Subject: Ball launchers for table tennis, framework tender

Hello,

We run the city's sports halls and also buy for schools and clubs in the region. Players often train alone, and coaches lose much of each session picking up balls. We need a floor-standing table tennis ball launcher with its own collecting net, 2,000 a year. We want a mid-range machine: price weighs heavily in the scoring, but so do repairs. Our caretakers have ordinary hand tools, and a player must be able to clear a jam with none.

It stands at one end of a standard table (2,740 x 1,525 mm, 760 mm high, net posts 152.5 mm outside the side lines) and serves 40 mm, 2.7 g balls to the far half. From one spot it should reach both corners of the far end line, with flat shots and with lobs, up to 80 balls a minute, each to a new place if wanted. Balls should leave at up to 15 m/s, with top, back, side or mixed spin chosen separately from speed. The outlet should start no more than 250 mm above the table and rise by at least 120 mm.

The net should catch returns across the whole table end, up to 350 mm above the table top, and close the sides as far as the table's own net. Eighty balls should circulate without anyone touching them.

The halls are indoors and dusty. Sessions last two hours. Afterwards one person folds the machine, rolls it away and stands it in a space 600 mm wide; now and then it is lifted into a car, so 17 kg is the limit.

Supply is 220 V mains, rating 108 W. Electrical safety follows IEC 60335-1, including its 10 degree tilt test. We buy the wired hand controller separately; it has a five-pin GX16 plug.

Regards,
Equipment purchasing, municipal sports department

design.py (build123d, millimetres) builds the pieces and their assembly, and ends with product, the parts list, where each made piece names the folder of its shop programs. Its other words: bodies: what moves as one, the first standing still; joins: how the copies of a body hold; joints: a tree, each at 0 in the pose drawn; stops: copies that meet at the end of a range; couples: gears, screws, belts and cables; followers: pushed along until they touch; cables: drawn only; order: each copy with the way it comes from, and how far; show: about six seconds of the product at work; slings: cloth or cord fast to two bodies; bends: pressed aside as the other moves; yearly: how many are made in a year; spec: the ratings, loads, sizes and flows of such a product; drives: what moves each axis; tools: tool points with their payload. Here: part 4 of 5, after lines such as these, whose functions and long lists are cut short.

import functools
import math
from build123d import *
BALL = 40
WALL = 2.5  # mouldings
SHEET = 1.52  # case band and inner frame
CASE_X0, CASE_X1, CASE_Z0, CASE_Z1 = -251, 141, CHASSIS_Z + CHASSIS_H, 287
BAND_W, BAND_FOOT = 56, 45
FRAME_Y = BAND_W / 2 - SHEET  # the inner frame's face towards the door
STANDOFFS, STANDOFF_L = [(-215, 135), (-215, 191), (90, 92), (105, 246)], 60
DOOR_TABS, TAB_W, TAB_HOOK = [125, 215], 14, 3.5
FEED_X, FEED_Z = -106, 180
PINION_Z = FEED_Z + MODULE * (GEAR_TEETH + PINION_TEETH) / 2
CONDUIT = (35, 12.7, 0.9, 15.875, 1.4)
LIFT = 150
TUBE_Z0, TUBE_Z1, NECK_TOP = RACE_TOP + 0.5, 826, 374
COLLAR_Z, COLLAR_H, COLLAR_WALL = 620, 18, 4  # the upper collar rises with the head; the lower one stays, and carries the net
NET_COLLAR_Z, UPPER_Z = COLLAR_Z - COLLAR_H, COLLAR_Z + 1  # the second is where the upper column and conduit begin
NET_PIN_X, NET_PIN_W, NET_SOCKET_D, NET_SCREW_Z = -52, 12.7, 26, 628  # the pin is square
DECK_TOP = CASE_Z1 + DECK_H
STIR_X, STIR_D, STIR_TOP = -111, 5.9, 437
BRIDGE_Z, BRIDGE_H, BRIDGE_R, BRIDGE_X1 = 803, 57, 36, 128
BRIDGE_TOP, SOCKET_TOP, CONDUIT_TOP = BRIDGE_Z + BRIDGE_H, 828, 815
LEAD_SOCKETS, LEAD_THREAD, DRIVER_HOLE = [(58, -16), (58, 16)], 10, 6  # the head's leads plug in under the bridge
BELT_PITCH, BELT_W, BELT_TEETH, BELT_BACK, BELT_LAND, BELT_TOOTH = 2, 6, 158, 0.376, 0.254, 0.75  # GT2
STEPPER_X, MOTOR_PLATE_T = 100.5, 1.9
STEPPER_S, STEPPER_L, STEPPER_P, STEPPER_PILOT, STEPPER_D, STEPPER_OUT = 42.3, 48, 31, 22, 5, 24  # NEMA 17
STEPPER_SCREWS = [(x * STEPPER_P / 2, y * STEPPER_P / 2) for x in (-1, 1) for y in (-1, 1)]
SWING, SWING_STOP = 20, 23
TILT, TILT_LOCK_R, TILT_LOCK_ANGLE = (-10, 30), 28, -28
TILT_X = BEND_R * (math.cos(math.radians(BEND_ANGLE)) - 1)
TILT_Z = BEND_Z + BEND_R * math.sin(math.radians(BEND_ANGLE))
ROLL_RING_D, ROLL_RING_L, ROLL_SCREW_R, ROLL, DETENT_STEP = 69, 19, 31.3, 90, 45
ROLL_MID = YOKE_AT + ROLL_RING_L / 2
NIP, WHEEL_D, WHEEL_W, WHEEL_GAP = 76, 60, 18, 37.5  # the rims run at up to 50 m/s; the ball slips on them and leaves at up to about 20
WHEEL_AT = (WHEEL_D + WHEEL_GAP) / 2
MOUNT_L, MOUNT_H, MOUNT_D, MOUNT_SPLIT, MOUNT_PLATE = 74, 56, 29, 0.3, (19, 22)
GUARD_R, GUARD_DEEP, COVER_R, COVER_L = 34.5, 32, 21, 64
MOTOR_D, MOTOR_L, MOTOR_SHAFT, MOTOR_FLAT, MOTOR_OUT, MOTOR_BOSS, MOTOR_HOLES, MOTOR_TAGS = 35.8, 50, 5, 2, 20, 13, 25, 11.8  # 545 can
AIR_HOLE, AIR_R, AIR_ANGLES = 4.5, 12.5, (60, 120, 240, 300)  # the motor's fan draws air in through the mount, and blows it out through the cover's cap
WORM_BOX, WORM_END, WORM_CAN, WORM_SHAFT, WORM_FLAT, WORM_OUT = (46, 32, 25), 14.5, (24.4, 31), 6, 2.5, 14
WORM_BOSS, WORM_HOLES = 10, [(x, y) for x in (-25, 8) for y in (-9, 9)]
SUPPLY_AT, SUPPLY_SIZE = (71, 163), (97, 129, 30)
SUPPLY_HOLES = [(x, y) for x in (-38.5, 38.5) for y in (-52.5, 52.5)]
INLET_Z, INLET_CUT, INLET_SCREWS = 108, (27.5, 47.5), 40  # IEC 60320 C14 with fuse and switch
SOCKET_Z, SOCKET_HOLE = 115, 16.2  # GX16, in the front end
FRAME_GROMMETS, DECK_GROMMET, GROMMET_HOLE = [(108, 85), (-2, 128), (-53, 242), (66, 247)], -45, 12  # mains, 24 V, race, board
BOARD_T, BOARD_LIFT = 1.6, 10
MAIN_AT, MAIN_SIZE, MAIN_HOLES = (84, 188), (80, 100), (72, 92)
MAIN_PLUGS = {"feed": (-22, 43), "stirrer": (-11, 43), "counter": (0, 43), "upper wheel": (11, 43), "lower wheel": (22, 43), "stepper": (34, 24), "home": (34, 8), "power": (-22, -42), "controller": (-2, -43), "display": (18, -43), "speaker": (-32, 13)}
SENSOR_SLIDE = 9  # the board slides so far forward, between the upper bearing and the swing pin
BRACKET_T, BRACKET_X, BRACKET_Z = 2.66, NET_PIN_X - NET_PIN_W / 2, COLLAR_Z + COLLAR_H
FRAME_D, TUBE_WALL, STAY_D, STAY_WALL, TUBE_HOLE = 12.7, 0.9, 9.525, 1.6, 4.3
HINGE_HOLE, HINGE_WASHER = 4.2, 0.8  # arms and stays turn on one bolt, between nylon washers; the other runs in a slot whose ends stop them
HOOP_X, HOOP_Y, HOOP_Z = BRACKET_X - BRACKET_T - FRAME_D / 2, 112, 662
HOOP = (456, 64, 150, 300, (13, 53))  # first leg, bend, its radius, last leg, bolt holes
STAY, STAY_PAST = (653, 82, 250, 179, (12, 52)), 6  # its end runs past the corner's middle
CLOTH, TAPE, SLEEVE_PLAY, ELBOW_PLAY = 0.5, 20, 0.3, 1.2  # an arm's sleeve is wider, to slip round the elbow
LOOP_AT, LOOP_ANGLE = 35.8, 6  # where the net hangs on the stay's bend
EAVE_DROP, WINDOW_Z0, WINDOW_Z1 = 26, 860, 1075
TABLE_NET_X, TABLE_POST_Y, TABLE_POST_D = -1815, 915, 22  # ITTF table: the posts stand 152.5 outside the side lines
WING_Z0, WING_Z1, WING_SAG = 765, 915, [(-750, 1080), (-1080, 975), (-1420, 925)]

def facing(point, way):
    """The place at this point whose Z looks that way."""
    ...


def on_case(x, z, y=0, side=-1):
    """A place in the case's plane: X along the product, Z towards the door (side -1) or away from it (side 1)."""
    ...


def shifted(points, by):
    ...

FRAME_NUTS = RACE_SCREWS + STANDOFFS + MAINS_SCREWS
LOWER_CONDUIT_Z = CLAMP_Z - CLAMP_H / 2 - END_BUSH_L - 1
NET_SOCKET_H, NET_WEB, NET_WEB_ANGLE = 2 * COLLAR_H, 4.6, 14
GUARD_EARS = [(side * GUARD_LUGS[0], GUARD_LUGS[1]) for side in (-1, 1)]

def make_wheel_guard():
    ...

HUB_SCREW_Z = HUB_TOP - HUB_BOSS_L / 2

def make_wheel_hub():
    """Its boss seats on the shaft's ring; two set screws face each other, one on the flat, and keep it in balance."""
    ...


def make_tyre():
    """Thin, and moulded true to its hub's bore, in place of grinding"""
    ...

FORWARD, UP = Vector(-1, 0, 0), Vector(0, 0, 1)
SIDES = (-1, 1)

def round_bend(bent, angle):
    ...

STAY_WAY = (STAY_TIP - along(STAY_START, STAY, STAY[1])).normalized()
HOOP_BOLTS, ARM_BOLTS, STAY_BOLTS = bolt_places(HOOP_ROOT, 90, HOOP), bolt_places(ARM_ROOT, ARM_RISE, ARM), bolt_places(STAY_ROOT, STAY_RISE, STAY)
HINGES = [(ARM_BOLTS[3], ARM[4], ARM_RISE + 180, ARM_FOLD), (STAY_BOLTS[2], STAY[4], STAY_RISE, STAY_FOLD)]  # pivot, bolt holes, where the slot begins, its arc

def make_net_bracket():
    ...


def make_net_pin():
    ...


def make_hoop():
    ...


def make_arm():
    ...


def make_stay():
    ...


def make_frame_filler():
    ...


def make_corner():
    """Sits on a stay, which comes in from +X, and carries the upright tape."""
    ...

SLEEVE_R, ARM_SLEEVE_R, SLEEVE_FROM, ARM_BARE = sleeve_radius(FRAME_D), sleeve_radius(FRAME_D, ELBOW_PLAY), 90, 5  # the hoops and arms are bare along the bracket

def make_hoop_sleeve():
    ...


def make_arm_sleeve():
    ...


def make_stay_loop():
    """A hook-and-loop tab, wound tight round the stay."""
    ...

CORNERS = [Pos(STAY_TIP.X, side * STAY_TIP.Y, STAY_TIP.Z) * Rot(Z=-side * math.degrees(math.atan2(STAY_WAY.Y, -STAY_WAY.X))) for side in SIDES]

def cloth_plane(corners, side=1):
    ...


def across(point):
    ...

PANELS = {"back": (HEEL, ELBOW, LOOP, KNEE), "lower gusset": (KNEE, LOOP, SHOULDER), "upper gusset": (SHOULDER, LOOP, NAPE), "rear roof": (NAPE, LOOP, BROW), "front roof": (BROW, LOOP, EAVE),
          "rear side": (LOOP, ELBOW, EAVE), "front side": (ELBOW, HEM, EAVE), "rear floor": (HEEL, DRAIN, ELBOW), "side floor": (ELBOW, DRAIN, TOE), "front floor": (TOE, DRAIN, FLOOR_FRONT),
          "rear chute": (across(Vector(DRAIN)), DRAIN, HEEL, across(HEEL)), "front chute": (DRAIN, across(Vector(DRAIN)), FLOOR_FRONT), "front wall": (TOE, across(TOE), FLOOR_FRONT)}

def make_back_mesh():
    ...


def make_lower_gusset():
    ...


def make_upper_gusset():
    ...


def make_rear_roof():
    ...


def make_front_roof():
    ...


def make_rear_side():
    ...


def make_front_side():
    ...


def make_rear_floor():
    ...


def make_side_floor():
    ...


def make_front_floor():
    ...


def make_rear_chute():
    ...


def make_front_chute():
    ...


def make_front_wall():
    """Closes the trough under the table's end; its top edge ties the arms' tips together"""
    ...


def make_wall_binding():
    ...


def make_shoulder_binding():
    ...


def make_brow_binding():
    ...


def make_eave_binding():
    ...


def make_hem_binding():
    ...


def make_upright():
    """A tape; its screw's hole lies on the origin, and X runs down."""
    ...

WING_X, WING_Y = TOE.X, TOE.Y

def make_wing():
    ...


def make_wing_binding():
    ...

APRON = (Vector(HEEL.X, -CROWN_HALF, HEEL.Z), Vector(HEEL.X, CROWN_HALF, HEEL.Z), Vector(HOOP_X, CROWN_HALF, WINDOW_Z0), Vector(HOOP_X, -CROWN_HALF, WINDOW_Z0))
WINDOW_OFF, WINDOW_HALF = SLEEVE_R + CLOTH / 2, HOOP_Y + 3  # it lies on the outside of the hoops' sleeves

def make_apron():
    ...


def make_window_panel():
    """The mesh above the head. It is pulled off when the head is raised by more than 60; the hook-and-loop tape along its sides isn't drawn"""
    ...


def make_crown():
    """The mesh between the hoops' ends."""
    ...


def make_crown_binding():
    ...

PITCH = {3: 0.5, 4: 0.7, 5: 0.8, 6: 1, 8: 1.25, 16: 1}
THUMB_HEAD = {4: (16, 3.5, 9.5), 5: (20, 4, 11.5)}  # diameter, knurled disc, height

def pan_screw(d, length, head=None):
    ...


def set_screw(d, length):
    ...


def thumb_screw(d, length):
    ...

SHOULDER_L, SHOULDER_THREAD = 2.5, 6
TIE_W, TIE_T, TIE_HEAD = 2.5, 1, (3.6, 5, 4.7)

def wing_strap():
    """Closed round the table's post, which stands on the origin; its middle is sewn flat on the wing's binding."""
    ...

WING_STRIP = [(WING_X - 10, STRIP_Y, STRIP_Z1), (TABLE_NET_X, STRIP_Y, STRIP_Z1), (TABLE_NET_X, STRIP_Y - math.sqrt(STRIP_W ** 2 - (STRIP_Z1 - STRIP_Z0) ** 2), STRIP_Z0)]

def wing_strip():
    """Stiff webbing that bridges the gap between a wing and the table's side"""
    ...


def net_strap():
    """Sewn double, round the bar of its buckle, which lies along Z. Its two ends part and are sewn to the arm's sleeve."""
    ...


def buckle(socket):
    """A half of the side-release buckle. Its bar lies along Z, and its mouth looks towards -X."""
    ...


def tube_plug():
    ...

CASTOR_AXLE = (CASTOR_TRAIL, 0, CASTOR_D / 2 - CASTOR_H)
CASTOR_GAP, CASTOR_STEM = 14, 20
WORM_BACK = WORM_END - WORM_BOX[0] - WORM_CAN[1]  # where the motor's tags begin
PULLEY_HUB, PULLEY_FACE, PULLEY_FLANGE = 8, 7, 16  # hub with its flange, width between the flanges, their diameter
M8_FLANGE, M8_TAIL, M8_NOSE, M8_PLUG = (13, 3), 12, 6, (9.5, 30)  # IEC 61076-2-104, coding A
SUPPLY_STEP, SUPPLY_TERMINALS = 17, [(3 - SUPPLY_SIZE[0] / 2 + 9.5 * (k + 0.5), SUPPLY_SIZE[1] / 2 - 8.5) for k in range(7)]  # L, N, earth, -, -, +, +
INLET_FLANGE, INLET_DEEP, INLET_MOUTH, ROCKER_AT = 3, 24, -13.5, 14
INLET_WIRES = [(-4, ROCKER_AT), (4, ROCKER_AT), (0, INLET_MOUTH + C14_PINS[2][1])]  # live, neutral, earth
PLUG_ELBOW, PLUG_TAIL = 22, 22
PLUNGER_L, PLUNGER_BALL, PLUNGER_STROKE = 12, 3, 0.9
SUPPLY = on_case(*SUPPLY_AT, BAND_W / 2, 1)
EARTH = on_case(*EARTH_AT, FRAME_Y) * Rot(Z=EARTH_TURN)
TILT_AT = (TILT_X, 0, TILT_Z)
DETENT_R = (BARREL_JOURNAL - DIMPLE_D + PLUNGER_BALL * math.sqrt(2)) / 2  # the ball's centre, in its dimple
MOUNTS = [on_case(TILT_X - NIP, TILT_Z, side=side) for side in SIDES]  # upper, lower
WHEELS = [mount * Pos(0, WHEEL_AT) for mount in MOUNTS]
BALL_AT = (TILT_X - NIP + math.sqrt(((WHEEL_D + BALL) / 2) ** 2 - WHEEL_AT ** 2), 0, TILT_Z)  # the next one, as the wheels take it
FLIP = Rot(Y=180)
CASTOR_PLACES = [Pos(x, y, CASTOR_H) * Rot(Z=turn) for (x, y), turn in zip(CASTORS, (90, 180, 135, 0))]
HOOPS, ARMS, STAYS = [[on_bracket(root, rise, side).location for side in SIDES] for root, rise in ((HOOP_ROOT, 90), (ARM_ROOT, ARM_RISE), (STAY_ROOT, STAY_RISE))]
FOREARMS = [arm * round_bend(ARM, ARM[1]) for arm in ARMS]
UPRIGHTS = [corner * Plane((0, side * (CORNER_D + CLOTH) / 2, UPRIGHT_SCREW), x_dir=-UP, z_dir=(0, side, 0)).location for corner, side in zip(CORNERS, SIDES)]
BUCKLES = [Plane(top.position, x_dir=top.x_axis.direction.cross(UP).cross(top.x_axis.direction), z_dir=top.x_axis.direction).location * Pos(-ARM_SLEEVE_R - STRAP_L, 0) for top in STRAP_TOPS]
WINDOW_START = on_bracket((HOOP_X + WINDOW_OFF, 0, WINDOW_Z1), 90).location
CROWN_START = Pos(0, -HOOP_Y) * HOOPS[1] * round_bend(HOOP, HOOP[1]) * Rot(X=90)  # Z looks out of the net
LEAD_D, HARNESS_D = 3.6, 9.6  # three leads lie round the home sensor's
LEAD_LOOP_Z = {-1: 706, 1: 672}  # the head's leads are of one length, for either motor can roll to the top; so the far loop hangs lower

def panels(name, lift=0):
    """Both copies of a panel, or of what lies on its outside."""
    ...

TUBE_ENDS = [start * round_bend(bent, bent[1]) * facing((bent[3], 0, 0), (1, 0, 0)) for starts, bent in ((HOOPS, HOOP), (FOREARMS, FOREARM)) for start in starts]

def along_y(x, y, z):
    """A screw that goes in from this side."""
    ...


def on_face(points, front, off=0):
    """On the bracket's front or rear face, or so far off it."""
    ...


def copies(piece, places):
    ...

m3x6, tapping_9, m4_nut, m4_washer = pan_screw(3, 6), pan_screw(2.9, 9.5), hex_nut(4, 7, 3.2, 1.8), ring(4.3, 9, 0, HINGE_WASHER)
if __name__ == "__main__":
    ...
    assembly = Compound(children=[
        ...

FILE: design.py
        *copies(make_wheel_hub(), [wheel * Rot(Z=90) for wheel in WHEELS]),  # Wheel hub
        *copies(make_tyre(), WHEELS),  # Tyre
        *copies(set_screw(3, 4), [wheel * facing((-MOTOR_FLAT - 4, 0, HUB_SCREW_Z), (-1, 0, 0)) for wheel in WHEELS]),  # Hub screw
        *copies(set_screw(3, 3), [wheel * facing((MOTOR_SHAFT / 2 + 3, 0, HUB_SCREW_Z), (1, 0, 0)) for wheel in WHEELS]),  # Short hub screw
        *copies(make_wheel_guard(), [mount * Pos(0, 0, MOUNT_PLATE[0]) * FLIP for mount in MOUNTS]),  # Wheel guard
        *copies(tapping_9, [mount * Pos(x, y, MOUNT_PLATE[0] - WALL) * FLIP for mount in MOUNTS for x, y in GUARD_EARS]),  # Wheel guard screw
        Pos(BALL_AT) * Sphere(BALL / 2),  # Ball-1
        # net
        Plane((BRACKET_X - BRACKET_T, 0, BRACKET_Z), x_dir=(0, 1, 0), z_dir=(1, 0, 0)).location * make_net_bracket(),  # Net bracket-1
        Pos(NET_PIN_X, 0, NET_COLLAR_Z) * make_net_pin(),  # Net pin-1
        along_y(NET_PIN_X, NET_PIN_W / 2 + 10, NET_SCREW_Z) * thumb_screw(4, 10),  # Net pin screw-1
        *copies(make_hoop(), HOOPS),  # Hoop
        *copies(make_arm(), ARMS),  # Arm
        *copies(make_stay(), STAYS),  # Stay
        *copies(make_frame_filler(), [root * Rot(Y=90) for root in HOOPS + ARMS]),  # Frame filler
        *copies(pan_screw(4, 22), on_face(HOOP_BOLTS, True, FRAME_D)),  # Frame bolt
        *copies(m4_nut, on_face(HOOP_BOLTS, False)),  # Frame nut
        *copies(pan_screw(4, 25), on_face(ARM_BOLTS, True, HINGE_WASHER + FRAME_D)),  # Arm bolt
        *copies(m4_washer, on_face(ARM_BOLTS, True) + on_face(ARM_BOLTS, False)),  # Arm washer
        *copies(m4_nut, on_face(ARM_BOLTS, False, HINGE_WASHER)),  # Arm nut
        *copies(pan_screw(4, 20), on_face(STAY_BOLTS, False, HINGE_WASHER + STAY_D)),  # Stay bolt
        *copies(m4_washer, on_face(STAY_BOLTS, False) + on_face(STAY_BOLTS, True)),  # Stay washer
        *copies(m4_nut, on_face(STAY_BOLTS, True, HINGE_WASHER)),  # Stay nut
        *copies(make_corner(), CORNERS),  # Corner
        *copies(set_screw(4, 8), [corner * along_y(0, STAY_D / 2 + 8, 0) for corner in CORNERS]),  # Corner screw
        *copies(make_upright(), UPRIGHTS),  # Upright
        *copies(m4_washer, [tape * Pos(0, 0, CLOTH / 2) for tape in UPRIGHTS]),  # Upright washer
        *copies(pan_screw(3.5, 13), [tape * Pos(0, 0, CLOTH / 2 + HINGE_WASHER) for tape in UPRIGHTS]),  # Upright screw
        *copies(tube_plug(), TUBE_ENDS),  # Tube plug
        *copies(make_hoop_sleeve(), [hoop * Pos(SLEEVE_FROM, 0) for hoop in HOOPS]),  # Hoop sleeve
        *copies(make_arm_sleeve(), [arm * Pos(ARM_BARE, 0) for arm in FOREARMS]),  # Arm sleeve
        *copies(make_stay_loop(), [stay * round_bend(STAY, LOOP_AT - LOOP_ANGLE / 2) * Pos(-0.5, 0) for stay in STAYS]),  # Stay loop
        *copies(net_strap(), BUCKLES),  # Net strap
        BUCKLES[0] * buckle(False),  # Buckle plug-1
        BUCKLES[1] * buckle(True),  # Buckle socket-1
        *copies(wing_strap(), [Location((TABLE_NET_X + TAPE / 2, side * TABLE_POST_Y, z), -90 * side) for z in (WING_Z0, WING_Z1 - TAPE) for side in SIDES]),  # Wing strap
        *copies(wing_strip(), [cloth_plane(WING_STRIP, side).location for side in SIDES]),  # Wing strip
        *copies(make_back_mesh(), panels("back")),  # Back mesh
        *copies(make_lower_gusset(), panels("lower gusset")),  # Lower gusset
        *copies(make_upper_gusset(), panels("upper gusset")),  # Upper gusset
        *copies(make_rear_roof(), panels("rear roof")),  # Rear roof
        *copies(make_front_roof(), panels("front roof")),  # Front roof
        *copies(make_rear_side(), panels("rear side")),  # Rear side
        *copies(make_front_side(), panels("front side")),  # Front side
        *copies(make_rear_floor(), panels("rear floor")),  # Rear floor
        *copies(make_side_floor(), panels("side floor")),  # Side floor
        *copies(make_front_floor(), panels("front floor")),  # Front floor
        cloth_plane(PANELS["rear chute"]).location * make_rear_chute(),  # Rear chute-1
        cloth_plane(PANELS["front chute"]).location * make_front_chute(),  # Front chute-1
        cloth_plane(APRON).location * make_apron(),  # Apron-1
        cloth_plane(PANELS["front wall"]).location * make_front_wall(),  # Front wall-1
        panels("front wall", CLOTH)[1] * make_wall_binding(),  # Wall binding-1
        WINDOW_START * make_window_panel(),  # Window panel-1
        CROWN_START * make_crown(),  # Crown-1
        *copies(make_wing(), [on_case(0, 0, side * WING_Y) for side in SIDES]),  # Wing
        *copies(make_wing_binding(), [on_case(0, 0, side * (WING_Y + CLOTH)) for side in SIDES]),  # Wing binding
        *copies(make_shoulder_binding(), panels("upper gusset", CLOTH)),  # Shoulder binding
        *copies(make_brow_binding(), panels("front roof", CLOTH)),  # Brow binding
        *copies(make_eave_binding(), panels("rear side", CLOTH)),  # Eave binding
        *copies(make_hem_binding(), panels("front side", CLOTH)),  # Hem binding
        *copies(make_crown_binding(), [Plane((HOOP_X + WINDOW_OFF + CLOTH, 0, WINDOW_Z1), x_dir=UP, z_dir=FORWARD).location, CROWN_START * Pos(HOOP[3] - TAPE, 0, CLOTH)]),  # Crown binding
    ])


# ---------------------------------------------------------------- product


def named(name, *numbers):
    return [f"{name}-{k}" for k in numbers or (1,)]


def each(name, count):
    return named(name, *range(1, count + 1))


def made(name, material, finish, **more):
    return {name: {"folder": name.lower().replace(" ", "_"), "material": material, "finish": finish, **more}}


def bought(names, what, **more):
    return {name: {"bought": what, **more} for name in names.split(", ")}


def thread(d, start, end, male=False, pitch=None):
    return {"male": male, "d": d, "pitch": pitch or PITCH[d], "from": list(start), "to": list(end)}


def tapped(d, places, top, bottom):
    return [thread(d, (x, y, top), (x, y, bottom)) for x, y in places]


def knob(name, d, length, grams, finish="blackened steel"):
    head, _, high = THUMB_HEAD[d]
    return bought(name, f"knurled thumb screw M{d} x {length}, with collar, head {head} x {high}", material="stainless steel 303", finish=finish, grams=grams, threads=[thread(d, (0, 0, 0), (0, 0, -length), True)])


def put(parts, way=None, travel=30, **more):
    parts = [part if part[0] == "@" or part[-1].isdigit() else part + "-1" for part in (parts.split(", ") if isinstance(parts, str) else parts)]
    return {"put": parts, **({"from": list(way), "travel": travel} if way else {}), **more}


def group(name, *steps):
    return {"group": name, "steps": list(steps)}


ABOVE, BELOW, NEAR, FAR, AHEAD, BEHIND = (0, 0, 1), (0, 0, -1), (0, -1, 0), (0, 1, 0), (-1, 0, 0), (1, 0, 0)
BLACK, SILVER, GREY, BLUE, MESH, BRIGHT = "black plastic", "#c4c4c6 paint", "#cfc9c2 plastic", "#0c46d8 fabric", "clear #0038f0", "aluminium"
TUBE_AL, TUBE_STEEL, NYLON = "aluminium 6063-T6", "structural steel S355", "PA6-GF30"
CASTOR_NAME, WORM_NAME, STEPPER_NAME = "furniture castor, twin wheels 40 mm, stem M8 x 20, 25 kg", "worm gear motor JGY-370, 24 V 30 rpm 0.5 N m, 0.35 A", "stepper motor 17HS19, NEMA 17, 48 long, 1.2 A, 0.5 N m"
MOTOR_NAME = "brushed DC motor 545 with ball bearings and cooling fan, 24 V 16000 rpm, 0.015 N m at 1.3 A, 36 x 50, shaft 5 x 20 with flat and stop ring"
STIRRER_NAME, BEARING_NAME = "worm gear motor JGY-370, 24 V 60 rpm 0.28 N m, 0.35 A", "thin section bearing 50 x 65 x 7, radial, 6.1 kN"
SUPPLY_NAME, LEAD_SOCKET_NAME = "enclosed power supply 24 V 108 W, 4.5 A, 129 x 97 x 30, 220 V in, with terminal cover", "circular connector M8 A, 3 pins, panel, front mount, 60 V, 3 A, with nut"
INLET_NAME, SOCKET_NAME = "mains inlet IEC 60320 C14 with two-pole switch and 2 A fuse, 250 V", "panel socket GX16, 5 pins, 5 A, with nut"
SWITCH_NAME, PLUNGER_NAME = "microswitch KW11 with roller lever, 5 A", "ball plunger GN 615 M5, 12 long, 6 to 12 N"
MESHES = ["Back mesh", "Lower gusset", "Upper gusset", "Rear roof", "Front roof", "Rear side", "Front side", "Wing"]
FLOORS = ["Rear floor", "Side floor", "Front floor"]
BINDINGS = {"Shoulder binding": "Upper gusset", "Brow binding": "Front roof", "Eave binding": "Rear side", "Hem binding": "Front side", "Wing binding": "Wing"}
SLEEVES = {"Hoop sleeve": "Hoop", "Arm sleeve": "Arm"}
SEAMS = [("Back mesh", "Hoop sleeve"), ("Back mesh", "Arm sleeve"), ("Rear side", "Stay loop"), ("Upper gusset", "Stay loop"), ("Front roof", "Stay loop"), ("Rear side", "Arm sleeve"), ("Side floor", "Arm sleeve"), ("Front side", "Arm sleeve"), ("Back mesh", "Lower gusset"), ("Lower gusset", "Upper gusset"), ("Upper gusset", "Rear roof"), ("Rear roof", "Hoop sleeve"),
         ("Rear roof", "Front roof"), ("Front roof", "Rear side"), ("Back mesh", "Rear side"), ("Rear side", "Front side"), ("Front side", "Upright"), ("Wing", "Upright"), ("Upright", "Arm sleeve"), ("Front side", "Side floor"),
         ("Rear floor", "Arm sleeve"), ("Rear floor", "Side floor"), ("Side floor", "Front floor"), ("Net strap", "Arm sleeve"), ("Wing strip", "Wing"), *BINDINGS.items()]
MIDDLE_SEAMS = [("Crown", "Hoop sleeve"), ("Apron", "Hoop sleeve"), ("Rear chute", "Rear floor"), ("Front chute", "Front floor"), ("Front wall", "Front floor"), ("Wall binding", "Arm sleeve")]
CLOTHS = [*[c for name in ["Upright", *MESHES, *FLOORS, *BINDINGS] for c in each(name, 2)], *each("Wing strap", 4), *each("Wing strip", 2), "Crown-1", "Crown binding-2", "Apron-1", "Rear chute-1", "Front chute-1", "Front wall-1", "Wall binding-1"]

PIECES = {
    **made("Chassis", "ABS V0", BLACK),
    **made("Base plate", "mild steel S235", "black paint"),
    **made("Case band", "steel DC01", "black paint"), **made("Inner frame", "steel DC01", "black paint"), **made("Case rail", "steel DC01", "black paint"),
    **made("Far shell", "ABS V0", SILVER), **made("Near shell", "ABS V0", SILVER), **made("Door", "ABS V0", SILVER), **made("Window", "acrylic", "#3a0a0c plastic"),
    **made("Louvre baffle", "PC V0", BLACK), **made("Mains cover", "ABS V0", BLACK), **made("Brake plug", "aluminium 6061-T6", BRIGHT), **made("Net collar", "aluminium A380", SILVER),
    **made("Race", "ABS", BLACK), **made("Guard", "PC", "clear"), **made("Feed shaft", "free-cutting steel 11SMnPb30", "blackened steel"),
    **made("Delivery wheel", "acetal (POM)", "white plastic"), **made("Feed gear", "PA6", "#e8e2cc plastic"), **made("Pinion", "acetal (POM)", "white plastic"),
    **made("Check spring", "stainless spring steel 301", "stainless steel", flexible=True), **made("Tube clamp", NYLON, BLACK),
    **made("Inlet tube", TUBE_AL, BRIGHT), **made("Lower column", TUBE_AL, BRIGHT), **made("Lower conduit", TUBE_AL, BRIGHT), **made("Post", TUBE_AL, BRIGHT),
    **made("Main board", "FR4", "green"), **made("Display board", "FR4", "green"), **made("Sensor board", "FR4", "green"),
    **made("Deck", "ABS", BLACK), **made("Coupling", "aluminium 6061-T6", "black anodise"), **made("Stirrer", "stainless steel 304", "stainless steel"),
    **made("Bowl", "ABS", SILVER), **made("Bowl rim", "ABS", BLACK), **made("Neck ring", "aluminium 6061-T6", "black anodise"),
    **made("Collar", "aluminium A380", SILVER), **made("Upper column", TUBE_AL, BRIGHT), **made("Upper conduit", TUBE_AL, BRIGHT), **made("Post sleeve", TUBE_AL, BRIGHT),
    **made("Bridge", "ABS", BLACK), **made("Lid", "ABS", BLACK), **made("Motor box", "ABS", GREY), **made("Motor plate", "steel DC01", "zinc steel"),
    **made("Turret", "aluminium 6061-T6", BRIGHT), **made("Turret pulley", "acetal (POM)", "white plastic"),
    **made("Near neck", NYLON, BLACK), **made("Far neck", NYLON, BLACK), **made("Neck trim", "aluminium 5052-H32", BRIGHT),
    **made("Yoke", "steel DC01", "black paint"), **made("Roll ring", "acetal (POM)", BLACK), **made("Barrel", "aluminium 6061-T6", BRIGHT),
    **made("Motor mount", NYLON, BLACK), **made("Motor cover", "ABS", BLACK), **made("Wheel guard", "PC", "clear"), **made("Wheel hub", "aluminium 6061-T6", BRIGHT), **made("Tyre", "rubber", "black rubber"),
    **made("Net bracket", "mild steel S235", "black paint"), **made("Net pin", "mild steel S235", "black paint"),
    **made("Hoop", TUBE_STEEL, "#0c46d8 paint"), **made("Arm", TUBE_STEEL, "#0c46d8 paint"), **made("Stay", TUBE_STEEL, "black paint"),
    **made("Frame filler", "aluminium 6061-T6", BRIGHT), **made("Corner", "acetal (POM)", BLACK),
    **{k: v for name in MESHES + ["Crown", "Window panel"] for k, v in made(name, "fabric", MESH).items()},
    **{k: v for name in FLOORS + [*BINDINGS, "Crown binding", "Apron", "Rear chute", "Front chute", "Front wall", "Wall binding", "Upright"] for k, v in made(name, "fabric", BLUE).items()},
    **{name: {"bought": f"tubular polyester webbing {wide} mm, cut to length", "material": "fabric", "finish": BLUE, "grams": grams} for name, wide, grams in zip(SLEEVES, (22, 25), (14, 18))},
    **bought("Stay loop", "hook-and-loop strap 25 x 50, back to back", material="fabric", finish=BLUE, grams=0.5),
    **bought("Wing strap", "hook-and-loop strap 20 x 300, back to back", material="fabric", finish="black fabric", grams=3), **bought("Wing strip", "stiff polyester webbing 60 mm, cut to length", material="fabric", finish="black fabric", grams=65), **bought("Net strap", "polyester webbing 25 mm, cut to length", material="fabric", finish="black fabric", grams=4),
    **bought("Buckle socket", "socket of a side-release buckle for 25 mm webbing", material="acetal", finish=BLACK, grams=3.2), **bought("Buckle plug", "plug of a side-release buckle for 25 mm webbing", material="acetal", finish=BLACK, grams=2.8),
    **bought("Castor stem", CASTOR_NAME, material="zinc steel", finish="zinc steel", grams=16.7, threads=[thread(8, (0, 0, 0), (0, 0, CASTOR_STEM), True)]),
    **bought("Castor hood", CASTOR_NAME, material="pa6", finish=BLACK, grams=17.2), **bought("Castor wheels", CASTOR_NAME, material="pa6", finish=BLACK, grams=17.4),
    **bought("Worm motor", WORM_NAME, material="zinc alloy", finish="zinc alloy", grams=147, threads=tapped(3, WORM_HOLES, 0, -5)), **bought("Worm motor shaft", WORM_NAME, material="steel", finish="steel", grams=8.6),
    **bought("Stirrer motor", STIRRER_NAME, material="zinc alloy", finish="zinc alloy", grams=147, threads=tapped(3, WORM_HOLES, 0, -5)), **bought("Stirrer motor shaft", STIRRER_NAME, material="steel", finish="steel", grams=8.6),
    **bought("Stirrer spring", "close-wound spring 5 x 1 x 45, plain ends", material="stainless spring steel 301", finish="stainless steel", grams=3.5, flexible=True),
    **bought("Stepper", STEPPER_NAME, material="steel", finish="blackened steel", grams=350, threads=tapped(3, STEPPER_SCREWS, 0, -4.5)), **bought("Stepper shaft", STEPPER_NAME, material="steel", finish="steel", grams=5),
    **bought("Wheel motor", MOTOR_NAME, material="steel", finish="nickel", grams=156, threads=tapped(3, [(-MOTOR_HOLES / 2, 0), (MOTOR_HOLES / 2, 0)], 0, -4)), **bought("Wheel motor shaft", MOTOR_NAME, material="steel", finish="steel", grams=4),
    **bought("Bearing outer ring", BEARING_NAME, material="bearing steel", finish="ground steel", grams=30.5), **bought("Bearing inner ring", BEARING_NAME, material="bearing steel", finish="ground steel", grams=20.7),
    **bought("Motor pulley", "timing pulley GT2, 20 teeth, 6 mm belt, bore 5", material="aluminium 6061", finish=BRIGHT, grams=6, threads=[thread(3, (STEPPER_D / 2, 0, 3.5), (PULLEY_FLANGE / 2, 0, 3.5))]),
    **bought("Belt", f"timing belt round-tooth 2 mm, 6 wide, endless, {BELT_TEETH * BELT_PITCH} long, {BELT_TEETH} teeth", material="rubber", finish="black rubber", grams=2.5, flexible=True),
    **bought("Feed bush", "flanged plain bush 6 x 8 x 6, flange 12, plastic", material="filled pa6 with solid lubricant", finish="dark grey plastic", grams=0.28),
    **bought("Ribbed bend", "open-wound wire coil, wire 2, bore 43, pitch 3.1, cut to 39 turns", material="stainless spring steel 301", finish="stainless steel", grams=137),
    **bought("Detent body", PLUNGER_NAME, material="mild steel", finish="blackened steel", grams=1.4, threads=[thread(5, (0, 0, -PLUNGER_L), (0, 0, 0), True)]), **bought("Detent ball", PLUNGER_NAME, material="hardened steel", finish="steel", grams=0.1),
    **bought("Terminal cover", SUPPLY_NAME, material="pc", finish="clear", grams=2),
    **bought("Supply", SUPPLY_NAME, material="aluminium", finish=BRIGHT, grams=340, threads=tapped(3, SUPPLY_HOLES, 0, 2)),  # no screw may go deeper, hence the washers
    **bought("Mains inlet", INLET_NAME, material="pa6", finish=BLACK, grams=28), **bought("Mains rocker", INLET_NAME, material="pc", finish="red plastic", grams=1.5),
    **bought("Controller socket", SOCKET_NAME, material="zinc alloy, nickel plated", finish="nickel", grams=12, threads=[thread(16, (0, 0, 0), (0, 0, 11.5), True)]),
    **bought("Socket nut", SOCKET_NAME, material="brass, nickel plated", finish="nickel", grams=1.4, threads=[thread(16, (0, 0, 0), (0, 0, 2))]),
    **bought("Mains plug", "mains cord 3 x 0.75 mm2, 3 m, with angled IEC 60320 C13 connector", material="pvc", finish=BLACK, grams=25),
    **bought("Controller plug", "angled cable plug GX16, 5 contacts, 5 A", material="zinc alloy, nickel plated", finish="nickel", grams=24, threads=[thread(16, (0, 0, 4.5), (0, 0, 11.5))]),
    **bought("Ball", "table tennis ball 40 mm", material="ABS", finish="white plastic", grams=2.7, prop=True),
    **bought("Ball counter", SWITCH_NAME, material="pbt", finish=BLACK, grams=1.6), **bought("Ball counter lever", SWITCH_NAME, material="stainless steel 301", finish="stainless steel", grams=0.3),
    **bought("Speaker", "loudspeaker 57 mm, 32 ohm 0.5 W", material="steel", finish="zinc steel", grams=24),
    **bought("Tube plug", "ribbed plug for round tube 12.7 x 0.9", material="LDPE", finish=BLACK, grams=0.6),
    **bought("Lead socket", LEAD_SOCKET_NAME, material="brass, nickel plated", finish="nickel", grams=5, threads=[thread(LEAD_THREAD, (0, 0, 0), (0, 0, 8), True, 0.75), thread(8, (0, 0, -3), (0, 0, 4), pitch=1)]),
    **bought("Lead socket nut", LEAD_SOCKET_NAME, material="brass, nickel plated", finish="nickel", grams=1, threads=[thread(LEAD_THREAD, (0, 0, 0), (0, 0, 2.5), pitch=0.75)]),

    **bought("Lead plug", "circular connector M8 A, 3 pins, moulded on its lead, 60 V, 3 A", material="tpu", finish=BLACK, grams=5, threads=[thread(8, (0, 0, 0), (0, 0, M8_NOSE), True, 1)]),
    **bought("Conduit bush", "push-on end bush for conduit 12.7", material="LDPE", finish=BLACK, grams=0.4),
    **bought("Harness tie, Lead tie", "cable tie 2.5 x 100, nylon, 80 N", material="pa66", finish=BLACK, grams=0.15, flexible=True),
    **bought("Earth terminal", "insulated ring terminal RV1.25-4", material="copper, tinned", finish="tin", grams=0.6),
    **bought("Grommet", "quick-fit rubber grommet, hole 12, bore 8, panel 1.5", material="rubber", finish="black rubber", grams=0.9, flexible=True),
    **bought("Shell standoff", f"male-female hexagon standoff M3 x {STANDOFF_L} + 6, 5.5 across flats, brass", material="brass", finish="brass", grams=13.3, threads=[thread(3, (0, 0, 0), (0, 0, -6), True), *tapped(3, [(0, 0)], STANDOFF_L, STANDOFF_L - 6)]),
    **bought("Pivot screw", "DIN 923 shoulder screw M4, shoulder 5.5 x 2.5", material="steel", finish="zinc steel", grams=2, threads=[thread(4, (0, 0, 0), (0, 0, -SHOULDER_THREAD), True)]),
    **knob("Door knob", 4, 16, 9), **knob("Guard knob, Net pin screw", 4, 10, 8.5), **knob("Long guard knob", 4, 35, 11), **knob("Height knob", 5, 16, 16.3), **knob("Tilt knob", 5, 10, 15.4), **knob("Roll knob", 5, 12, 15.7, "stainless steel"),
    **bought("Foot screw", "ISO7045 M5x30"), **bought("Clamp screw", "TAPPING 4.2x45"), **bought("Rail screw", "TAPPING 4.2x9.5"), **bought("Foot nut", "CLINCH M5"), **bought("Deck nut, Inlet nut, Web nut", "CLINCH M3"),
    **bought("Feed motor screw, Board screw, Deck screw, Stirrer motor screw, Stepper screw, Wheel motor screw, Mains cover screw", "ISO7045 M3x6"),
    **bought("Near shell screw", "ISO7045 M3x8"), **bought("Supply screw", "ISO7045 M3x4"), **bought("Supply washer", "ISO7089 M3"), **bought("Race screw", "ISO7380 M3x6"), **bought("Inlet screw", "ISO10642 M3x8"),
    **bought("Stop screw", "ISO7045 M4x6"), **bought("Frame bolt", "ISO7045 M4x22"), **bought("Stay bolt", "ISO7045 M4x20"), **bought("Frame nut, Arm nut, Stay nut, Earth nut", "ISO10511 M4"),
    **bought("Arm bolt", "ISO7045 M4x25"), **bought("Arm washer, Stay washer", "NYLON M4"), **bought("Upright washer", "ISO7089 M4"), **bought("Castor nut", "ISO7040 M8"), **bought("Net collar screw", "ISO7045 M5x16"),
    **bought("Far shell screw", "TAPPING 4.2x13"), **bought("Lid screw, Upright screw", "TAPPING 3.5x13"), **bought("Mount screw", "TAPPING 2.9x13"), **bought("Check spring screw", "TAPPING 2.9x6.5"), **bought("Display screw", "TAPPING 2.2x6.5"), **bought("Counter screw", "TAPPING 2.2x13"),
    **bought("Motor box screw, Sensor screw, Neck screw, Roll ring screw, Cover screw, Wheel guard screw", "TAPPING 2.9x9.5"),
    **bought("Coupling screw, Neck ring screw, Corner screw", "ISO4026 M4x8"), **bought("Pulley screw", "ISO4026 M3x5"), **bought("Hub screw", "ISO4026 M3x4"), **bought("Short hub screw", "ISO4026 M3x3"),
    **bought("Door insert, Race insert, Pivot insert", "INSERT M4x6"), **bought("Tilt insert", "INSERT M5x8"), **bought("Tilt washer", "ISO7089 M5"),
    **bought("Board standoff", "STANDOFF M3x10"), **bought("Earth stud", "STUD M4x10"), **bought("Magnet", "MAGNET 4x2"), **bought("Stop pin", "ISO2338 4x6"),
    **bought("Swing pin", "ISO2338 4x14"), **bought("Stirrer pin", "ISO2338 3x24"), **bought("Brake ring", "ORING 14x3"),
}


def hinge_parts(tube, k):
    """What turns with an arm or a stay on its two bolts."""
    pair = (2 * k - 1, 2 * k)
    return [f"{tube}-{k}", *named(f"{tube} bolt", *pair), *named(f"{tube} nut", *pair), *named(f"{tube} washer", *pair, *[n + 4 for n in pair])]


BODIES = {
    "base": ["Case band-1"],
    **{f"castor {k}": named("Castor hood", k) for k in (1, 2, 3, 4)},
    **{f"castor wheels {k}": named("Castor wheels", k) for k in (1, 2, 3, 4)},
    "delivery wheel": ["Feed shaft-1", "Delivery wheel-1", "Feed gear-1"],
    "pinion": ["Worm motor shaft-1", "Pinion-1"],
    "stirrer": ["Stirrer motor shaft-1", "Coupling-1", *each("Coupling screw", 2), "Stirrer-1", *each("Stirrer pin", 2), *each("Stirrer spring", 4)],
    **{f"arm {k}": [*hinge_parts("Arm", k), f"Frame filler-{k + 2}", f"Tube plug-{k + 2}", *[f"{name}-{k}" for name in ("Arm sleeve", "Net strap")], buckle] for k, buckle in ((1, "Buckle plug-1"), (2, "Buckle socket-1"))},
    **{f"stay {k}": [*hinge_parts("Stay", k), *[f"{name}-{k}" for name in ("Stay loop", "Corner", "Corner screw", "Upright washer", "Upright screw")]] for k in (1, 2)},
    "window panel": ["Window panel-1", "Crown binding-1"],
    "mast": ["Collar-1", "Height knob-1", "Upper column-1", "Upper conduit-1", "Post sleeve-1", "Stop screw-1", "Bridge-1", "Lid-1", *each("Lid screw", 6), "Motor box-1", *each("Motor box screw", 2), "Motor plate-1", "Stepper-1",
             *each("Stepper screw", 4), "Belt-1", "Sensor board-1", *each("Sensor screw", 2), *each("Bearing outer ring", 2), "Harness tie-1", *[c for name in ("Lead socket", "Lead socket nut", "Lead plug") for c in each(name, 2)]],
    "motor pulley": ["Stepper shaft-1", "Motor pulley-1", "Pulley screw-1"],
    "neck": ["Turret-1", "Turret pulley-1", "Magnet-1", "Swing pin-1", *each("Bearing inner ring", 2), "Near neck-1", "Far neck-1", "Ribbed bend-1", *each("Neck trim", 2), *each("Neck screw", 4), *each("Pivot insert", 2), *each("Pivot screw", 2),
             "Tilt insert-1", "Tilt washer-1", "Tilt knob-1"],
    "yoke": ["Yoke-1", "Roll ring-1", *each("Roll ring screw", 4), "Roll knob-1", "Detent body-1"],
    "detent": ["Detent ball-1"],
    "ball": ["Ball-1"],
    "head": ["Barrel-1", "Stop pin-1", *[c for name in ("Lead tie", "Motor mount", "Wheel motor", "Motor cover", "Wheel guard") for c in each(name, 2)],
             *[c for name in ("Mount screw", "Wheel motor screw", "Cover screw", "Wheel guard screw") for c in each(name, 4)]],
    **{body: [f"{name}-{k}" for name in ("Wheel motor shaft", "Wheel hub", "Tyre", "Hub screw", "Short hub screw")] for k, body in ((1, "upper wheel"), (2, "lower wheel"))},
}

# Threadlocker holds what turns or shakes: foot screws, stop screw, pivot screws, detent, the motors' screws and all set screws.
JOINS = [
    ["Inner frame-1", "Case band-1", "weld"], ["Case rail-1", "Case band-1", "weld"], ["Net pin-1", "Net bracket-1", "weld"],
    # Nuts, standoffs and stud are self-clinching: the sheet flows into their undercut, which isn't drawn
    *[[c, "Case band-1", "press"] for c in each("Foot nut", 4) + each("Deck nut", 4) + each("Inlet nut", 2)],
    *[[c, "Inner frame-1", "press"] for c in each("Web nut", len(FRAME_NUTS)) + each("Board standoff", 4) + ["Earth stud-1"]],
    # The inserts are knurled and melted in, not pressed cold
    ["Door insert-1", "Near shell-1", "press"], *[[c, "Race-1", "press"] for c in each("Race insert", 3)],
    ["Pivot insert-1", "Near neck-1", "press"], ["Pivot insert-2", "Far neck-1", "press"], ["Tilt insert-1", "Far neck-1", "press"],
    ["Feed bush-1", "Race-1", "press"], ["Feed bush-2", "Guard-1", "press"], ["Pinion-1", "Worm motor shaft-1", "press"],
    *[[c, clamp, "clamp"] for c in ("Inlet tube-1", "Lower column-1", "Lower conduit-1", "Post-1") for clamp in each("Tube clamp", 2)],
    ["Window-1", "Door-1", "glue"], ["Speaker-1", "Door-1", "glue"], ["Bowl rim-1", "Bowl-1", "glue"], ["Magnet-1", "Turret-1", "glue"], ["Neck trim-1", "Near neck-1", "glue"], ["Neck trim-2", "Far neck-1", "glue"],
    ["Louvre baffle-1", "Far shell-1", "glue"], ["Brake plug-1", "Post-1", "glue"], ["Net collar-1", "Lower column-1", "clamp"], ["Swing pin-1", "Turret-1", "press"],
    *[[c, "Stirrer-1", "press"] for c in each("Stirrer pin", 2)], *[[f"Stirrer spring-{k}", f"Stirrer pin-{(k + 1) // 2}", "press"] for k in (1, 2, 3, 4)],  # the springs are twisted on, and grip
    *[[c, "Collar-1", "glue"] for c in ("Upper column-1", "Upper conduit-1")], *[[c, "Bridge-1", "glue"] for c in ("Upper column-1", "Upper conduit-1", "Post sleeve-1")],
    ["Bearing outer ring-1", "Bridge-1", "press"], ["Bearing outer ring-2", "Lid-1", "press"], *[[c, "Turret-1", "press"] for c in each("Bearing inner ring", 2) + ["Turret pulley-1"]],
    ["Stop pin-1", "Barrel-1", "press"], *[[c, "Inner frame-1", "snap"] for c in each("Grommet", 4)], ["Grommet-5", "Case band-1", "snap"], ["Harness tie-1", "Bridge-1", "tie"],
    ["Mains plug-1", "Mains inlet-1", "press"],  # only its sprung contacts hold it, and it pulls out by hand
    # Bush and plugs are soft and stretch or crush by some tenths, more than is drawn
    ["Conduit bush-1", "Lower conduit-1", "press"], *[[c, tube, "press"] for c, tube in zip(each("Tube plug", 4), each("Hoop", 2) + each("Arm", 2))],
    *[[f"Tyre-{k}", f"Wheel hub-{k}", "overmould"] for k in (1, 2)],  # 60 Shore A, cured on a primed hub
    # The wings' far ends are carried by the table's net posts, which are no part of the product: here they hang on their seams alone
    *[[f"{a}-{k}", f"{b}-{k}", "sew"] for a, b in SEAMS for k in (1, 2)],
    *[[f"{a}-1", f"{b}-{k}", "sew"] for a, b in MIDDLE_SEAMS for k in (1, 2)], ["Apron-1", "Rear chute-1", "sew"],
    ["Wall binding-1", "Front wall-1", "sew"], ["Crown binding-1", "Window panel-1", "sew"], ["Crown binding-2", "Crown-1", "sew"], *[[f"Wing strap-{k}", f"Wing binding-{2 - k % 2}", "sew"] for k in (1, 2, 3, 4)],
    *[[f"Stay loop-{k}", f"Stay-{k}", "tie"] for k in (1, 2)], ["Net strap-1", "Buckle plug-1", "tie"], ["Net strap-2", "Buckle socket-1", "tie"],
]


def hinge(name, on, moves, at, axis, **more):
    return {"name": name, "type": "hinge", "on": on, "moves": moves, "at": list(at), "axis": list(axis), **more}


JOINTS = [
    hinge("feed", "base", "delivery wheel", (FEED_X, 0, FEED_Z), NEAR),
    hinge("feed motor", "base", "pinion", (FEED_X, BAND_W / 2, PINION_Z), NEAR),
    hinge("stir", "base", "stirrer", (STIR_X, 0, DECK_TOP), ABOVE),
    {"name": "height", "type": "slide", "on": "base", "moves": "mast", "at": [0, 0, COLLAR_Z], "axis": [0, 0, 1], "range": [0, LIFT], "holds_by": ["Brake ring-1", "Post sleeve-1"]},  # the knob then draws the collar shut; the net stays where it is
    {"name": "window panel", "type": "slide", "on": "base", "moves": "window panel", "at": list(WINDOW_START.position), "axis": [0.6, 0, 0.8], "range": [0, 300], "loose": True},
    *[hinge(f"{tube.lower()} {k}", "base", f"{tube.lower()} {k}", (pivot.X, side * pivot.Y, pivot.Z), (side, 0, 0), range=[0, fold], holds_by=[f"{tube} washer-{2 * k}", "Net bracket-1"])
      for tube, (pivot, *_, fold) in zip(("Arm", "Stay"), HINGES) for k, side in enumerate(SIDES, 1)],
    hinge("swing", "mast", "neck", (0, 0, BRIDGE_TOP), ABOVE, range=[-SWING, SWING]),  # the controller's limits; it homes slowly onto a stop 3 degrees further out, then back to the magnet
    hinge("swing motor", "mast", "motor pulley", (STEPPER_X, 0, BRIDGE_TOP), ABOVE),
    hinge("tilt", "neck", "yoke", TILT_AT, FAR, range=list(TILT), holds_by=["Tilt washer-1", "Yoke-1"]),
    hinge("roll", "yoke", "head", TILT_AT, AHEAD, range=[-ROLL, ROLL], holds_by=["Roll knob-1", "Barrel-1"]),
    {"name": "detent", "type": "slide", "on": "yoke", "moves": "detent", "at": [TILT_X - ROLL_MID, 0, TILT_Z - DETENT_R], "axis": [0, 0, -1], "range": [0, PLUNGER_STROKE]},
    hinge("upper wheel", "head", "upper wheel", (TILT_X - NIP, 0, TILT_Z + WHEEL_AT), FAR),
    hinge("lower wheel", "head", "lower wheel", (TILT_X - NIP, 0, TILT_Z - WHEEL_AT), NEAR),
    {"name": "shot", "type": "slide", "on": "head", "moves": "ball", "at": list(BALL_AT), "axis": list(AHEAD), "range": [0, 1200], "comes_out": True},
    *[hinge(f"swivel {k}", "base", f"castor {k}", place.position, ABOVE) for k, place in enumerate(CASTOR_PLACES, 1)],
    *[hinge(f"castor {k}", f"castor {k}", f"castor wheels {k}", (place * Pos(CASTOR_AXLE)).position, place.y_axis.direction) for k, place in enumerate(CASTOR_PLACES, 1)],
]


def drive_unit(k, side):
    """A motor in its mount, with its wheel and under its cover."""
    screws, outward, inward = (2 * k - 1, 2 * k), (0, side, 0), (0, -side, 0)
    return group(f"mount {k}", put(f"Motor mount-{k}"), put(f"Wheel motor-{k}, Wheel motor shaft-{k}", outward), put(named("Wheel motor screw", *screws), inward),
                 put(f"Lead tie-{k}", in_place="tied"), put(f"Motor cover-{k}", outward, 70), put(named("Cover screw", *screws), inward),
                 put(f"@wheel {k}", inward, 40), put(f"Hub screw-{k}", AHEAD, 35), put(f"Short hub screw-{k}", BEHIND, 35))


def hinged(tube, k, way):
    """An arm or a stay goes on its bolts, with a nylon washer on each face of the bracket."""
    pair, back = (2 * k - 1, 2 * k), -Vector(way)
    return [put(named(f"{tube} washer", *pair), way), put(f"@arm {k}" if tube == "Arm" else f"Stay-{k}", way), put(named(f"{tube} bolt", *pair), way),
            put(named(f"{tube} washer", *[n + 4 for n in pair]), back), put(named(f"{tube} nut", *pair), back)]


def filled(tube, core, root):
    return group(tube.lower().replace("-", " "), put(tube), put(core, -root.x_axis.direction, 80))


# Leads are drawn in and plugged as each part is fitted, and the three steel parts of the case are coated once welded; neither has a step here
ORDER = [
    put("Case band"), put("Inner frame", FAR), put("Case rail", NEAR),
    put(each("Foot nut", 4), ABOVE, 10), put(each("Deck nut", 4), BELOW, 10), put(each("Inlet nut", 2), AHEAD, 10), put(each("Web nut", len(FRAME_NUTS)) + each("Board standoff", 4) + ["Earth stud"], FAR, 15),
    put(each("Grommet", 4), NEAR, 10), put("Grommet-5", ABOVE, 10),
    group("base plate", put("Base plate"), put(each("Castor stem", 4) + each("Castor hood", 4) + each("Castor wheels", 4), BELOW), put(each("Castor nut", 4), ABOVE)),
    put("Chassis", BELOW), put("@base plate", BELOW), put(each("Foot screw", 4), BELOW, 35),
    put("Tube clamp-1", path=[[0, -FRAME_Y + 0.5, 0], [0, 0, -20], [0, -35, 0]]), put("Tube clamp-2", path=[[0, 0, -20], [0, -35, 0]]),
    put("Inlet tube, Lower column, Lower conduit, Post", ABOVE, 45), put(each("Clamp screw", 10)[5:], FAR, 50), put(each("Clamp screw", 5), NEAR, 50), put(each("Rail screw", 5), NEAR), put("Conduit bush", BELOW, 10),
    put("Supply, Terminal cover", FAR), put(each("Supply washer", 4), NEAR), put(each("Supply screw", 4), NEAR), put("Worm motor-1, Worm motor shaft-1", FAR), put(each("Feed motor screw", 4), NEAR),
    group("race", put("Race"), put(each("Race insert", 3) + ["Feed bush-1"], NEAR), put("Check spring", NEAR), put("Check spring screw", NEAR), put("Ball counter, Ball counter lever", NEAR), put(each("Counter screw", 2), NEAR)),
    put("@race", NEAR, 60), put(each("Race screw", 3), NEAR), put("Pinion", NEAR, 60), put("Feed shaft", NEAR, 60), put("Feed gear", NEAR, 60), put("Delivery wheel", NEAR, 60),
    put("Main board", NEAR, 50), put(each("Board screw", 4), NEAR), put("Earth terminal", NEAR, 60), put("Earth nut", NEAR),
    put("Mains inlet, Mains rocker", BEHIND, 40), put(each("Inlet screw", 2), BEHIND), put("Controller socket", path=[[14, 0, 0], [0, -50, 0]]), put("Socket nut", AHEAD),
    group("far shell", put("Far shell"), put("Louvre baffle", NEAR, 45)), put("@far shell", FAR, 20), put(each("Far shell screw", 5), NEAR),
    put(each("Shell standoff", 4), NEAR), put("Mains cover", NEAR, 65), put(each("Mains cover screw", 2), NEAR, 60),
    group("near shell", put("Near shell"), put("Door insert", NEAR)), put("@near shell", NEAR), put(each("Near shell screw", 4), NEAR),
    group("guard", put("Guard"), put("Feed bush-2", FAR)), put("@guard", path=[[0, -10, 0], [26, 0, 0], [0, -45, 0]]), put(each("Guard knob", 2) + ["Long guard knob"], NEAR, 60),
    group("door", put("Door"), put("Window, Speaker", FAR), put("Display board", FAR), put(each("Display screw", 2), FAR)), put("@door", path=[[-TAB_HOOK - 1, 0, 0], [0, -30, 0]]), put("Door knob", NEAR),
    group("deck", put("Deck"), put("Stirrer motor, Stirrer motor shaft", BELOW, 50), put(each("Stirrer motor screw", 4), ABOVE), put("Coupling", ABOVE), put("Coupling screw-1", NEAR)),
    put("@deck", ABOVE, TUBE_Z1 - CASE_Z1 + 10), put(each("Deck screw", 4), ABOVE, 55),
    group("bowl", put("Bowl"), put("Bowl rim", ABOVE), put("Neck ring", BELOW)), put("@bowl", ABOVE, 45), put("Neck ring screw", FAR),
    group("stirrer", put("Stirrer"), put("Stirrer pin-1", BEHIND), put("Stirrer pin-2", FAR), *[put(f"Stirrer spring-{k}", way, 15) for k, way in enumerate((BEHIND, AHEAD, FAR, NEAR), 1)]),
    put("@stirrer", ABOVE, 190), put("Coupling screw-2", NEAR),
    put("Net collar", ABOVE, TUBE_Z1 - NET_COLLAR_Z + 10), put("Net collar screw", BEHIND, 18),
    group("brake", put("Brake plug"), put(each("Brake ring", 2), ABOVE, 15)), put("@brake", ABOVE),
    # Both bearings are pressed onto the loose turret by their inner rings, with its other end on the anvil
    group("turret", put("Turret"), put("Bearing outer ring-2, Bearing inner ring-2", ABOVE, 40), put("Turret pulley", BELOW), put("Magnet, Swing pin", BEHIND, 8), put("Bearing outer ring-1, Bearing inner ring-1", BELOW)),
    group("stepper", put("Motor plate"), put("Stepper, Stepper shaft", ABOVE), put(each("Stepper screw", 4), BELOW), put("Motor pulley", BELOW), put("Pulley screw", BEHIND, 10)),
    group("bridge", put("Bridge"), put("Upper column, Upper conduit, Post sleeve", BELOW), put("Collar", BELOW), put(each("Lead socket", 2), BELOW, 15), put(each("Lead socket nut", 2), ABOVE, 60),
          put("Harness tie", in_place="tied")),
    # The swing drive is built in the upturned lid, where a split sleeve pushes the upper bearing home by its outer ring; the turret's nose stands on the anvil as the bridge closes it
    group("mast", put("Lid"), put("@turret", BELOW, 50), put("Sensor board", path=[[SENSOR_SLIDE, 0, 0], [0, 0, -30]]), put(each("Sensor screw", 2), BELOW), put("@stepper", BELOW, 60),
          put("Belt", in_place="wound"), put("@bridge", BELOW, 60),  # the endless belt is laid over both pulleys while the loose stepper is tilted towards the turret
          put(each("Lid screw", 6), BELOW, 70), put("Motor box", ABOVE, 50), put(each("Motor box screw", 2), ABOVE)),
    put("@mast", ABOVE, TUBE_Z1 - COLLAR_Z + 10), put("Stop screw", FAR), put("Height knob", BEHIND, 18),
    group("near neck", put("Near neck"), put("Pivot insert-1, Neck trim-1", NEAR)), group("far neck", put("Far neck"), put("Pivot insert-2, Tilt insert, Neck trim-2", FAR)),
    put("@far neck", FAR, 40), put("Ribbed bend", NEAR, 40), put("@near neck", NEAR, 40), put(each("Neck screw", 4), NEAR, 40),
    *[group(f"wheel {k}", put(f"Wheel hub-{k}"), put(f"Tyre-{k}", (0, 3 - 2 * k, 0))) for k in (1, 2)], drive_unit(1, -1), drive_unit(2, 1),  # the tyres are moulded on, not pushed on
    group("head", put("Barrel"), put("Roll ring", BEHIND), put("Stop pin", ABOVE), put("Yoke", BEHIND), put(each("Roll ring screw", 4), BEHIND), put("Detent body, Detent ball", BELOW), put("Roll knob", ABOVE),
          put("@mount 1", NEAR, 40), put("@mount 2", FAR, 40), put(named("Mount screw", 1, 2), NEAR), put(named("Mount screw", 3, 4), FAR),
          put("Wheel guard-1", FAR, 50), put("Wheel guard-2", NEAR, 50), put(named("Wheel guard screw", 1, 2), FAR, 40), put(named("Wheel guard screw", 3, 4), NEAR, 40)),
    put("@head", AHEAD, 60), put("Pivot screw-1", NEAR), put("Pivot screw-2, Tilt washer", FAR), put("Tilt knob", FAR), put(each("Lead plug", 2), BELOW, 10),
    *map(filled, each("Hoop", 2) + each("Arm", 2), each("Frame filler", 4), HOOPS + ARMS),
    group("net frame", put("Net bracket"), put("Net pin", BEHIND), put("@hoop 1", AHEAD), put("@hoop 2", AHEAD), put(each("Frame bolt", 4), AHEAD), put(each("Frame nut", 4), BEHIND),
          *[step for tube, way in (("Arm", AHEAD), ("Stay", BEHIND)) for k in (1, 2) for step in hinged(tube, k, way)],
          *[put(f"{name}-{k}", along=f"{tube}-{k}") for name, tube in SLEEVES.items() for k in (1, 2)],
          put("Corner-1", across(STAY_WAY), 20), put("Corner-2", STAY_WAY, 20), *[put(f"Corner screw-{k}", corner.y_axis.direction, 15) for k, corner in enumerate(CORNERS, 1)],
          *[put(f"Tube plug-{k}", place.z_axis.direction, 15) for k, place in enumerate(TUBE_ENDS, 1)]),
    put("@net frame", path=[[0, 0, NET_SOCKET_H + 3], [-250, 0, 0]]), put("Net pin screw", FAR),
    # Panels and sleeves are sewn into one net, which is drawn over the folded frame, whose six tips then lie together and point forward, and opens with it; here they are listed one by one
    put(each("Stay loop", 2), in_place="tied"), *[put([c], in_place="opened") for c in CLOTHS],
    *[step for k, half in ((1, "Buckle plug"), (2, "Buckle socket")) for step in (group(f"strap {k}", put(half), put(f"Net strap-{k}", in_place="threaded")), put(f"@strap {k}", BELOW))],
    *[put(f"{name}-{k}", tape.z_axis.direction, 15) for name in ("Upright washer", "Upright screw") for k, tape in enumerate(UPRIGHTS, 1)],
    group("window panel", put("Window panel"), put("Crown binding", BEHIND)), put("@window panel", (0.6, 0, 0.8)),
    put("Mains plug", BEHIND), put("Controller plug", AHEAD), put("Ball", AHEAD, 100),
]


def cable(d, colour, **runs):
    """Points by body, in order. A point of six numbers has its direction with it; the others look from the last point to the next."""
    stops = [(body, point) for body, points in runs.items() for point in points]
    places = [Vector(point[:3]) for _, point in stops]
    ways = [Vector(point[3:]) if point[3:] else places[min(k + 1, len(places) - 1)] - places[max(k - 1, 0)] for k, (_, point) in enumerate(stops)]
    return {"d": d, "finish": f"{colour} plastic", "through": [[body, list(place), list(way.normalized())] for (body, _), place, way in zip(stops, places, ways)]}


def plug(name, way=NEAR):
    x, z = shifted([MAIN_PLUGS[name]], MAIN_AT)[0]
    return x, BAND_W / 2 - BOARD_LIFT - BOARD_T, z, *way


def via(number, way, dx=0, dz=0):
    """Through a grommet of the inner frame."""
    x, z = FRAME_GROMMETS[number]
    return [(x + dx, FRAME_Y + SHEET / 2 + k * way[1], z + dz, *way) for k in (-3, 3)]


def terminal(number, way):
    return *(SUPPLY * Pos(*SUPPLY_TERMINALS[number], SUPPLY_SIZE[2] - 10.5)).position, *way


def from_inlet(number):
    y, z = INLET_WIRES[number]
    return CASE_X1 - INLET_DEEP - 8, y, INLET_Z + z, *AHEAD


def up_the_conduit(name, dx, dy, loop_y):
    """From the main board through a loop that pays out the height, to the conduit's mouth in the bridge."""
    x, _, z = plug(name)[:3]
    return ([plug(name), (x - 4, loop_y, z - 20), (70 + dx, loop_y, 152), (66 + dx, loop_y, 116, *BELOW), (51 + dx, loop_y, 100, *AHEAD), (CONDUIT[0] + dx, loop_y, 120, *ABOVE), (CONDUIT[0] + dx, loop_y, 165),
             (CONDUIT[0] + dx, dy, LOWER_CONDUIT_Z - 12, *ABOVE), (CONDUIT[0] + dx, dy, LOWER_CONDUIT_Z + 10, *ABOVE)],
            [(CONDUIT[0] + dx, dy, UPPER_Z, *ABOVE), (CONDUIT[0] + dx, dy, CONDUIT_TOP + WALL + TIE_HEAD[2], *ABOVE)])


def wheel_leads(name, side):
    """The harness ends at a socket in the bridge; the head's own lead plugs in there, and its two cores reach the motor's tags."""
    base, mast = up_the_conduit(name, -1.5, side * 2.6, -27 + side * 2.5)
    (x, y), wheel, cap = LEAD_SOCKETS[side > 0], WHEELS[side > 0], MOUNT_PLATE[1] + COVER_L
    at, inward = lambda *point: tuple((wheel * Pos(point)).position), (0, -side, 0)
    fork = (*at(0, -AIR_R, cap - 2 - TIE_HEAD[2]), *inward)
    return [cable(LEAD_D, "black", base=base, mast=[*mast, (45, side * 9, 833), (x, y, BRIDGE_Z + M8_TAIL + 4, *BELOW), (x, y, BRIDGE_Z + M8_TAIL, *BELOW)]),
            cable(LEAD_D, "black", mast=[(x, y, BRIDGE_Z - M8_FLANGE[1] - M8_PLUG[1], *BELOW), (42, side * 32, 732), (-6, side * 42, LEAD_LOOP_Z[side], *AHEAD), (-38, side * 44, 750), (-42, side * 52, 850, *ABOVE)],
                  head=[(TILT_X - NIP + 40, side * (cap + 18), at(0, -AIR_R, 0)[2] - 14), (*at(0, -AIR_R, cap + 3), *inward), fork]),
            *[cable(1.5, colour, head=[fork, at(tag * 7, -AIR_R + 2, cap - 9.5), at(tag * MOTOR_TAGS, -1.8, cap - 9.5)]) for tag, colour in zip(SIDES, ("black", "red"))]]


EARTH_BARREL, TAG_Y, STIR_TAG = (EARTH * Pos(17, 0, 2.2)).position, BAND_W / 2 + WORM_BOX[2] / 2, (STIR_X - WORM_BACK + 8, DECK_TOP - WALL - WORM_BOX[2] / 2)
STEPPER_RUN, HOME_RUN = up_the_conduit("stepper", 3, 0, -19), up_the_conduit("home", 0, 0, -14)
# Rails. 220 V, 2 A fuse: cord, inlet with its two-pole switch, brown and blue, both double-insulated, to the supply; green to the frame's stud and on to the supply. All of it lies under screwed covers.
# 24 V, 4.5 A, limited by the supply, which shuts down on a short: red and black to the main board. Its relay feeds all drives and drops when the controller's stop key opens or its lead is pulled.
#   wheel motors, 1.3 A each: two PWM switches, each over a shunt; two twin leads up the conduit, sockets in the bridge, two leads to the head. The processor holds each motor to 2.4 A, and stops all drives if one stays there for 2 s.
#   stirrer, 0.35 A: one switch over a shunt; it is stopped above 0.6 A.  Feed, 0.35 A: an H-bridge that limits the current to this, so that a jam crushes no ball and strips no gear.
#   stepper, 1.2 A a phase (0.5 A from the rail): A4988, four cores up the conduit.  The worms hold feed and stirrer; there are no brakes.
#   In play the rail gives 3.95 A, logic included; while one wheel is ramped up, feed and stirrer wait, and it gives 4.35 A.
# 5 V, 0.5 A: regulator on the main board, for its processor, the display (five cores), the home sensor (three), the ball counter (two), the speaker (two) and the controller (five).
# The hand controller at the player's end is left out, and the two floor leads are cut short; plugs on the boards and receptacles on the tabs aren't drawn
CABLES = [
    cable(6.5, "black", base=[(CASE_X1 + 17, 0, INLET_Z + INLET_MOUTH - 14, *BELOW), (165, 14, 52), (172, 42, 12), (198, 15, 3.3), (238, -28, 3.3), (340, -130, 3.3)]),
    cable(5.5, "black", base=[(CASE_X0 + SHEET - PLUG_ELBOW, 0, SOCKET_Z - PLUG_TAIL, *BELOW), (-271, 4, 42, *BELOW), (-235, 12, 2.8, *BEHIND), (20, -5, 2.8), (48, -45, 2.8), (20, -74, 2.8), (-31, -98, 2.8), (-85, -136, 2.8), (-131, -130, 2.8),
                              (-180, -95, 2.8), (-200, -56, 2.8), (-301, -35, 2.8), (-360, -20, 2.8), (-499, 41, 2.8), (-617, 41, 2.8), (-727, 92, 2.8), (-814, 107, 2.8), (-949, 244, 2.8)]),
    *[cable(3, colour, base=[from_inlet(number), (100 - side * 2, side * 4, 112, *BELOW), (102 + side * 2, 8, 94), *via(0, FAR, side * 1.6, 1.4), (94, 40 + side * 2, 86), (52, 43 + side * 2, 86, *AHEAD), (36 + side * 4, 47, 93), terminal(number, ABOVE)])
      for number, side, colour in ((0, -1, "brown"), (1, 1, "blue"))],
    cable(2.2, "green", base=[from_inlet(2), (104, 9, 98), (*EARTH_BARREL, *-EARTH.x_axis.direction)]),
    cable(2.2, "green", base=[(*EARTH_BARREL, *EARTH.x_axis.direction), (101, 20, 100), (107, 14, 87), *via(0, FAR, 0, -1.8), (96, 36, 83), (62, 37, 86, *AHEAD), (50, 45, 93), terminal(2, ABOVE)]),
    *[cable(2.4, colour, base=[terminal(number, BELOW), (40 + side * 6, 54 + side * 2, 95), (8, 50, 108 + side * 3), *via(1, NEAR, side * 1.6), (16, 2, 124 + side * 2), (46 + side * 2, -4, 132), (plug("power")[0] + side * 2.5, *plug("power", FAR)[1:])]) for number, side, colour in ((3, -1, "black"), (5, 1, "red"))],
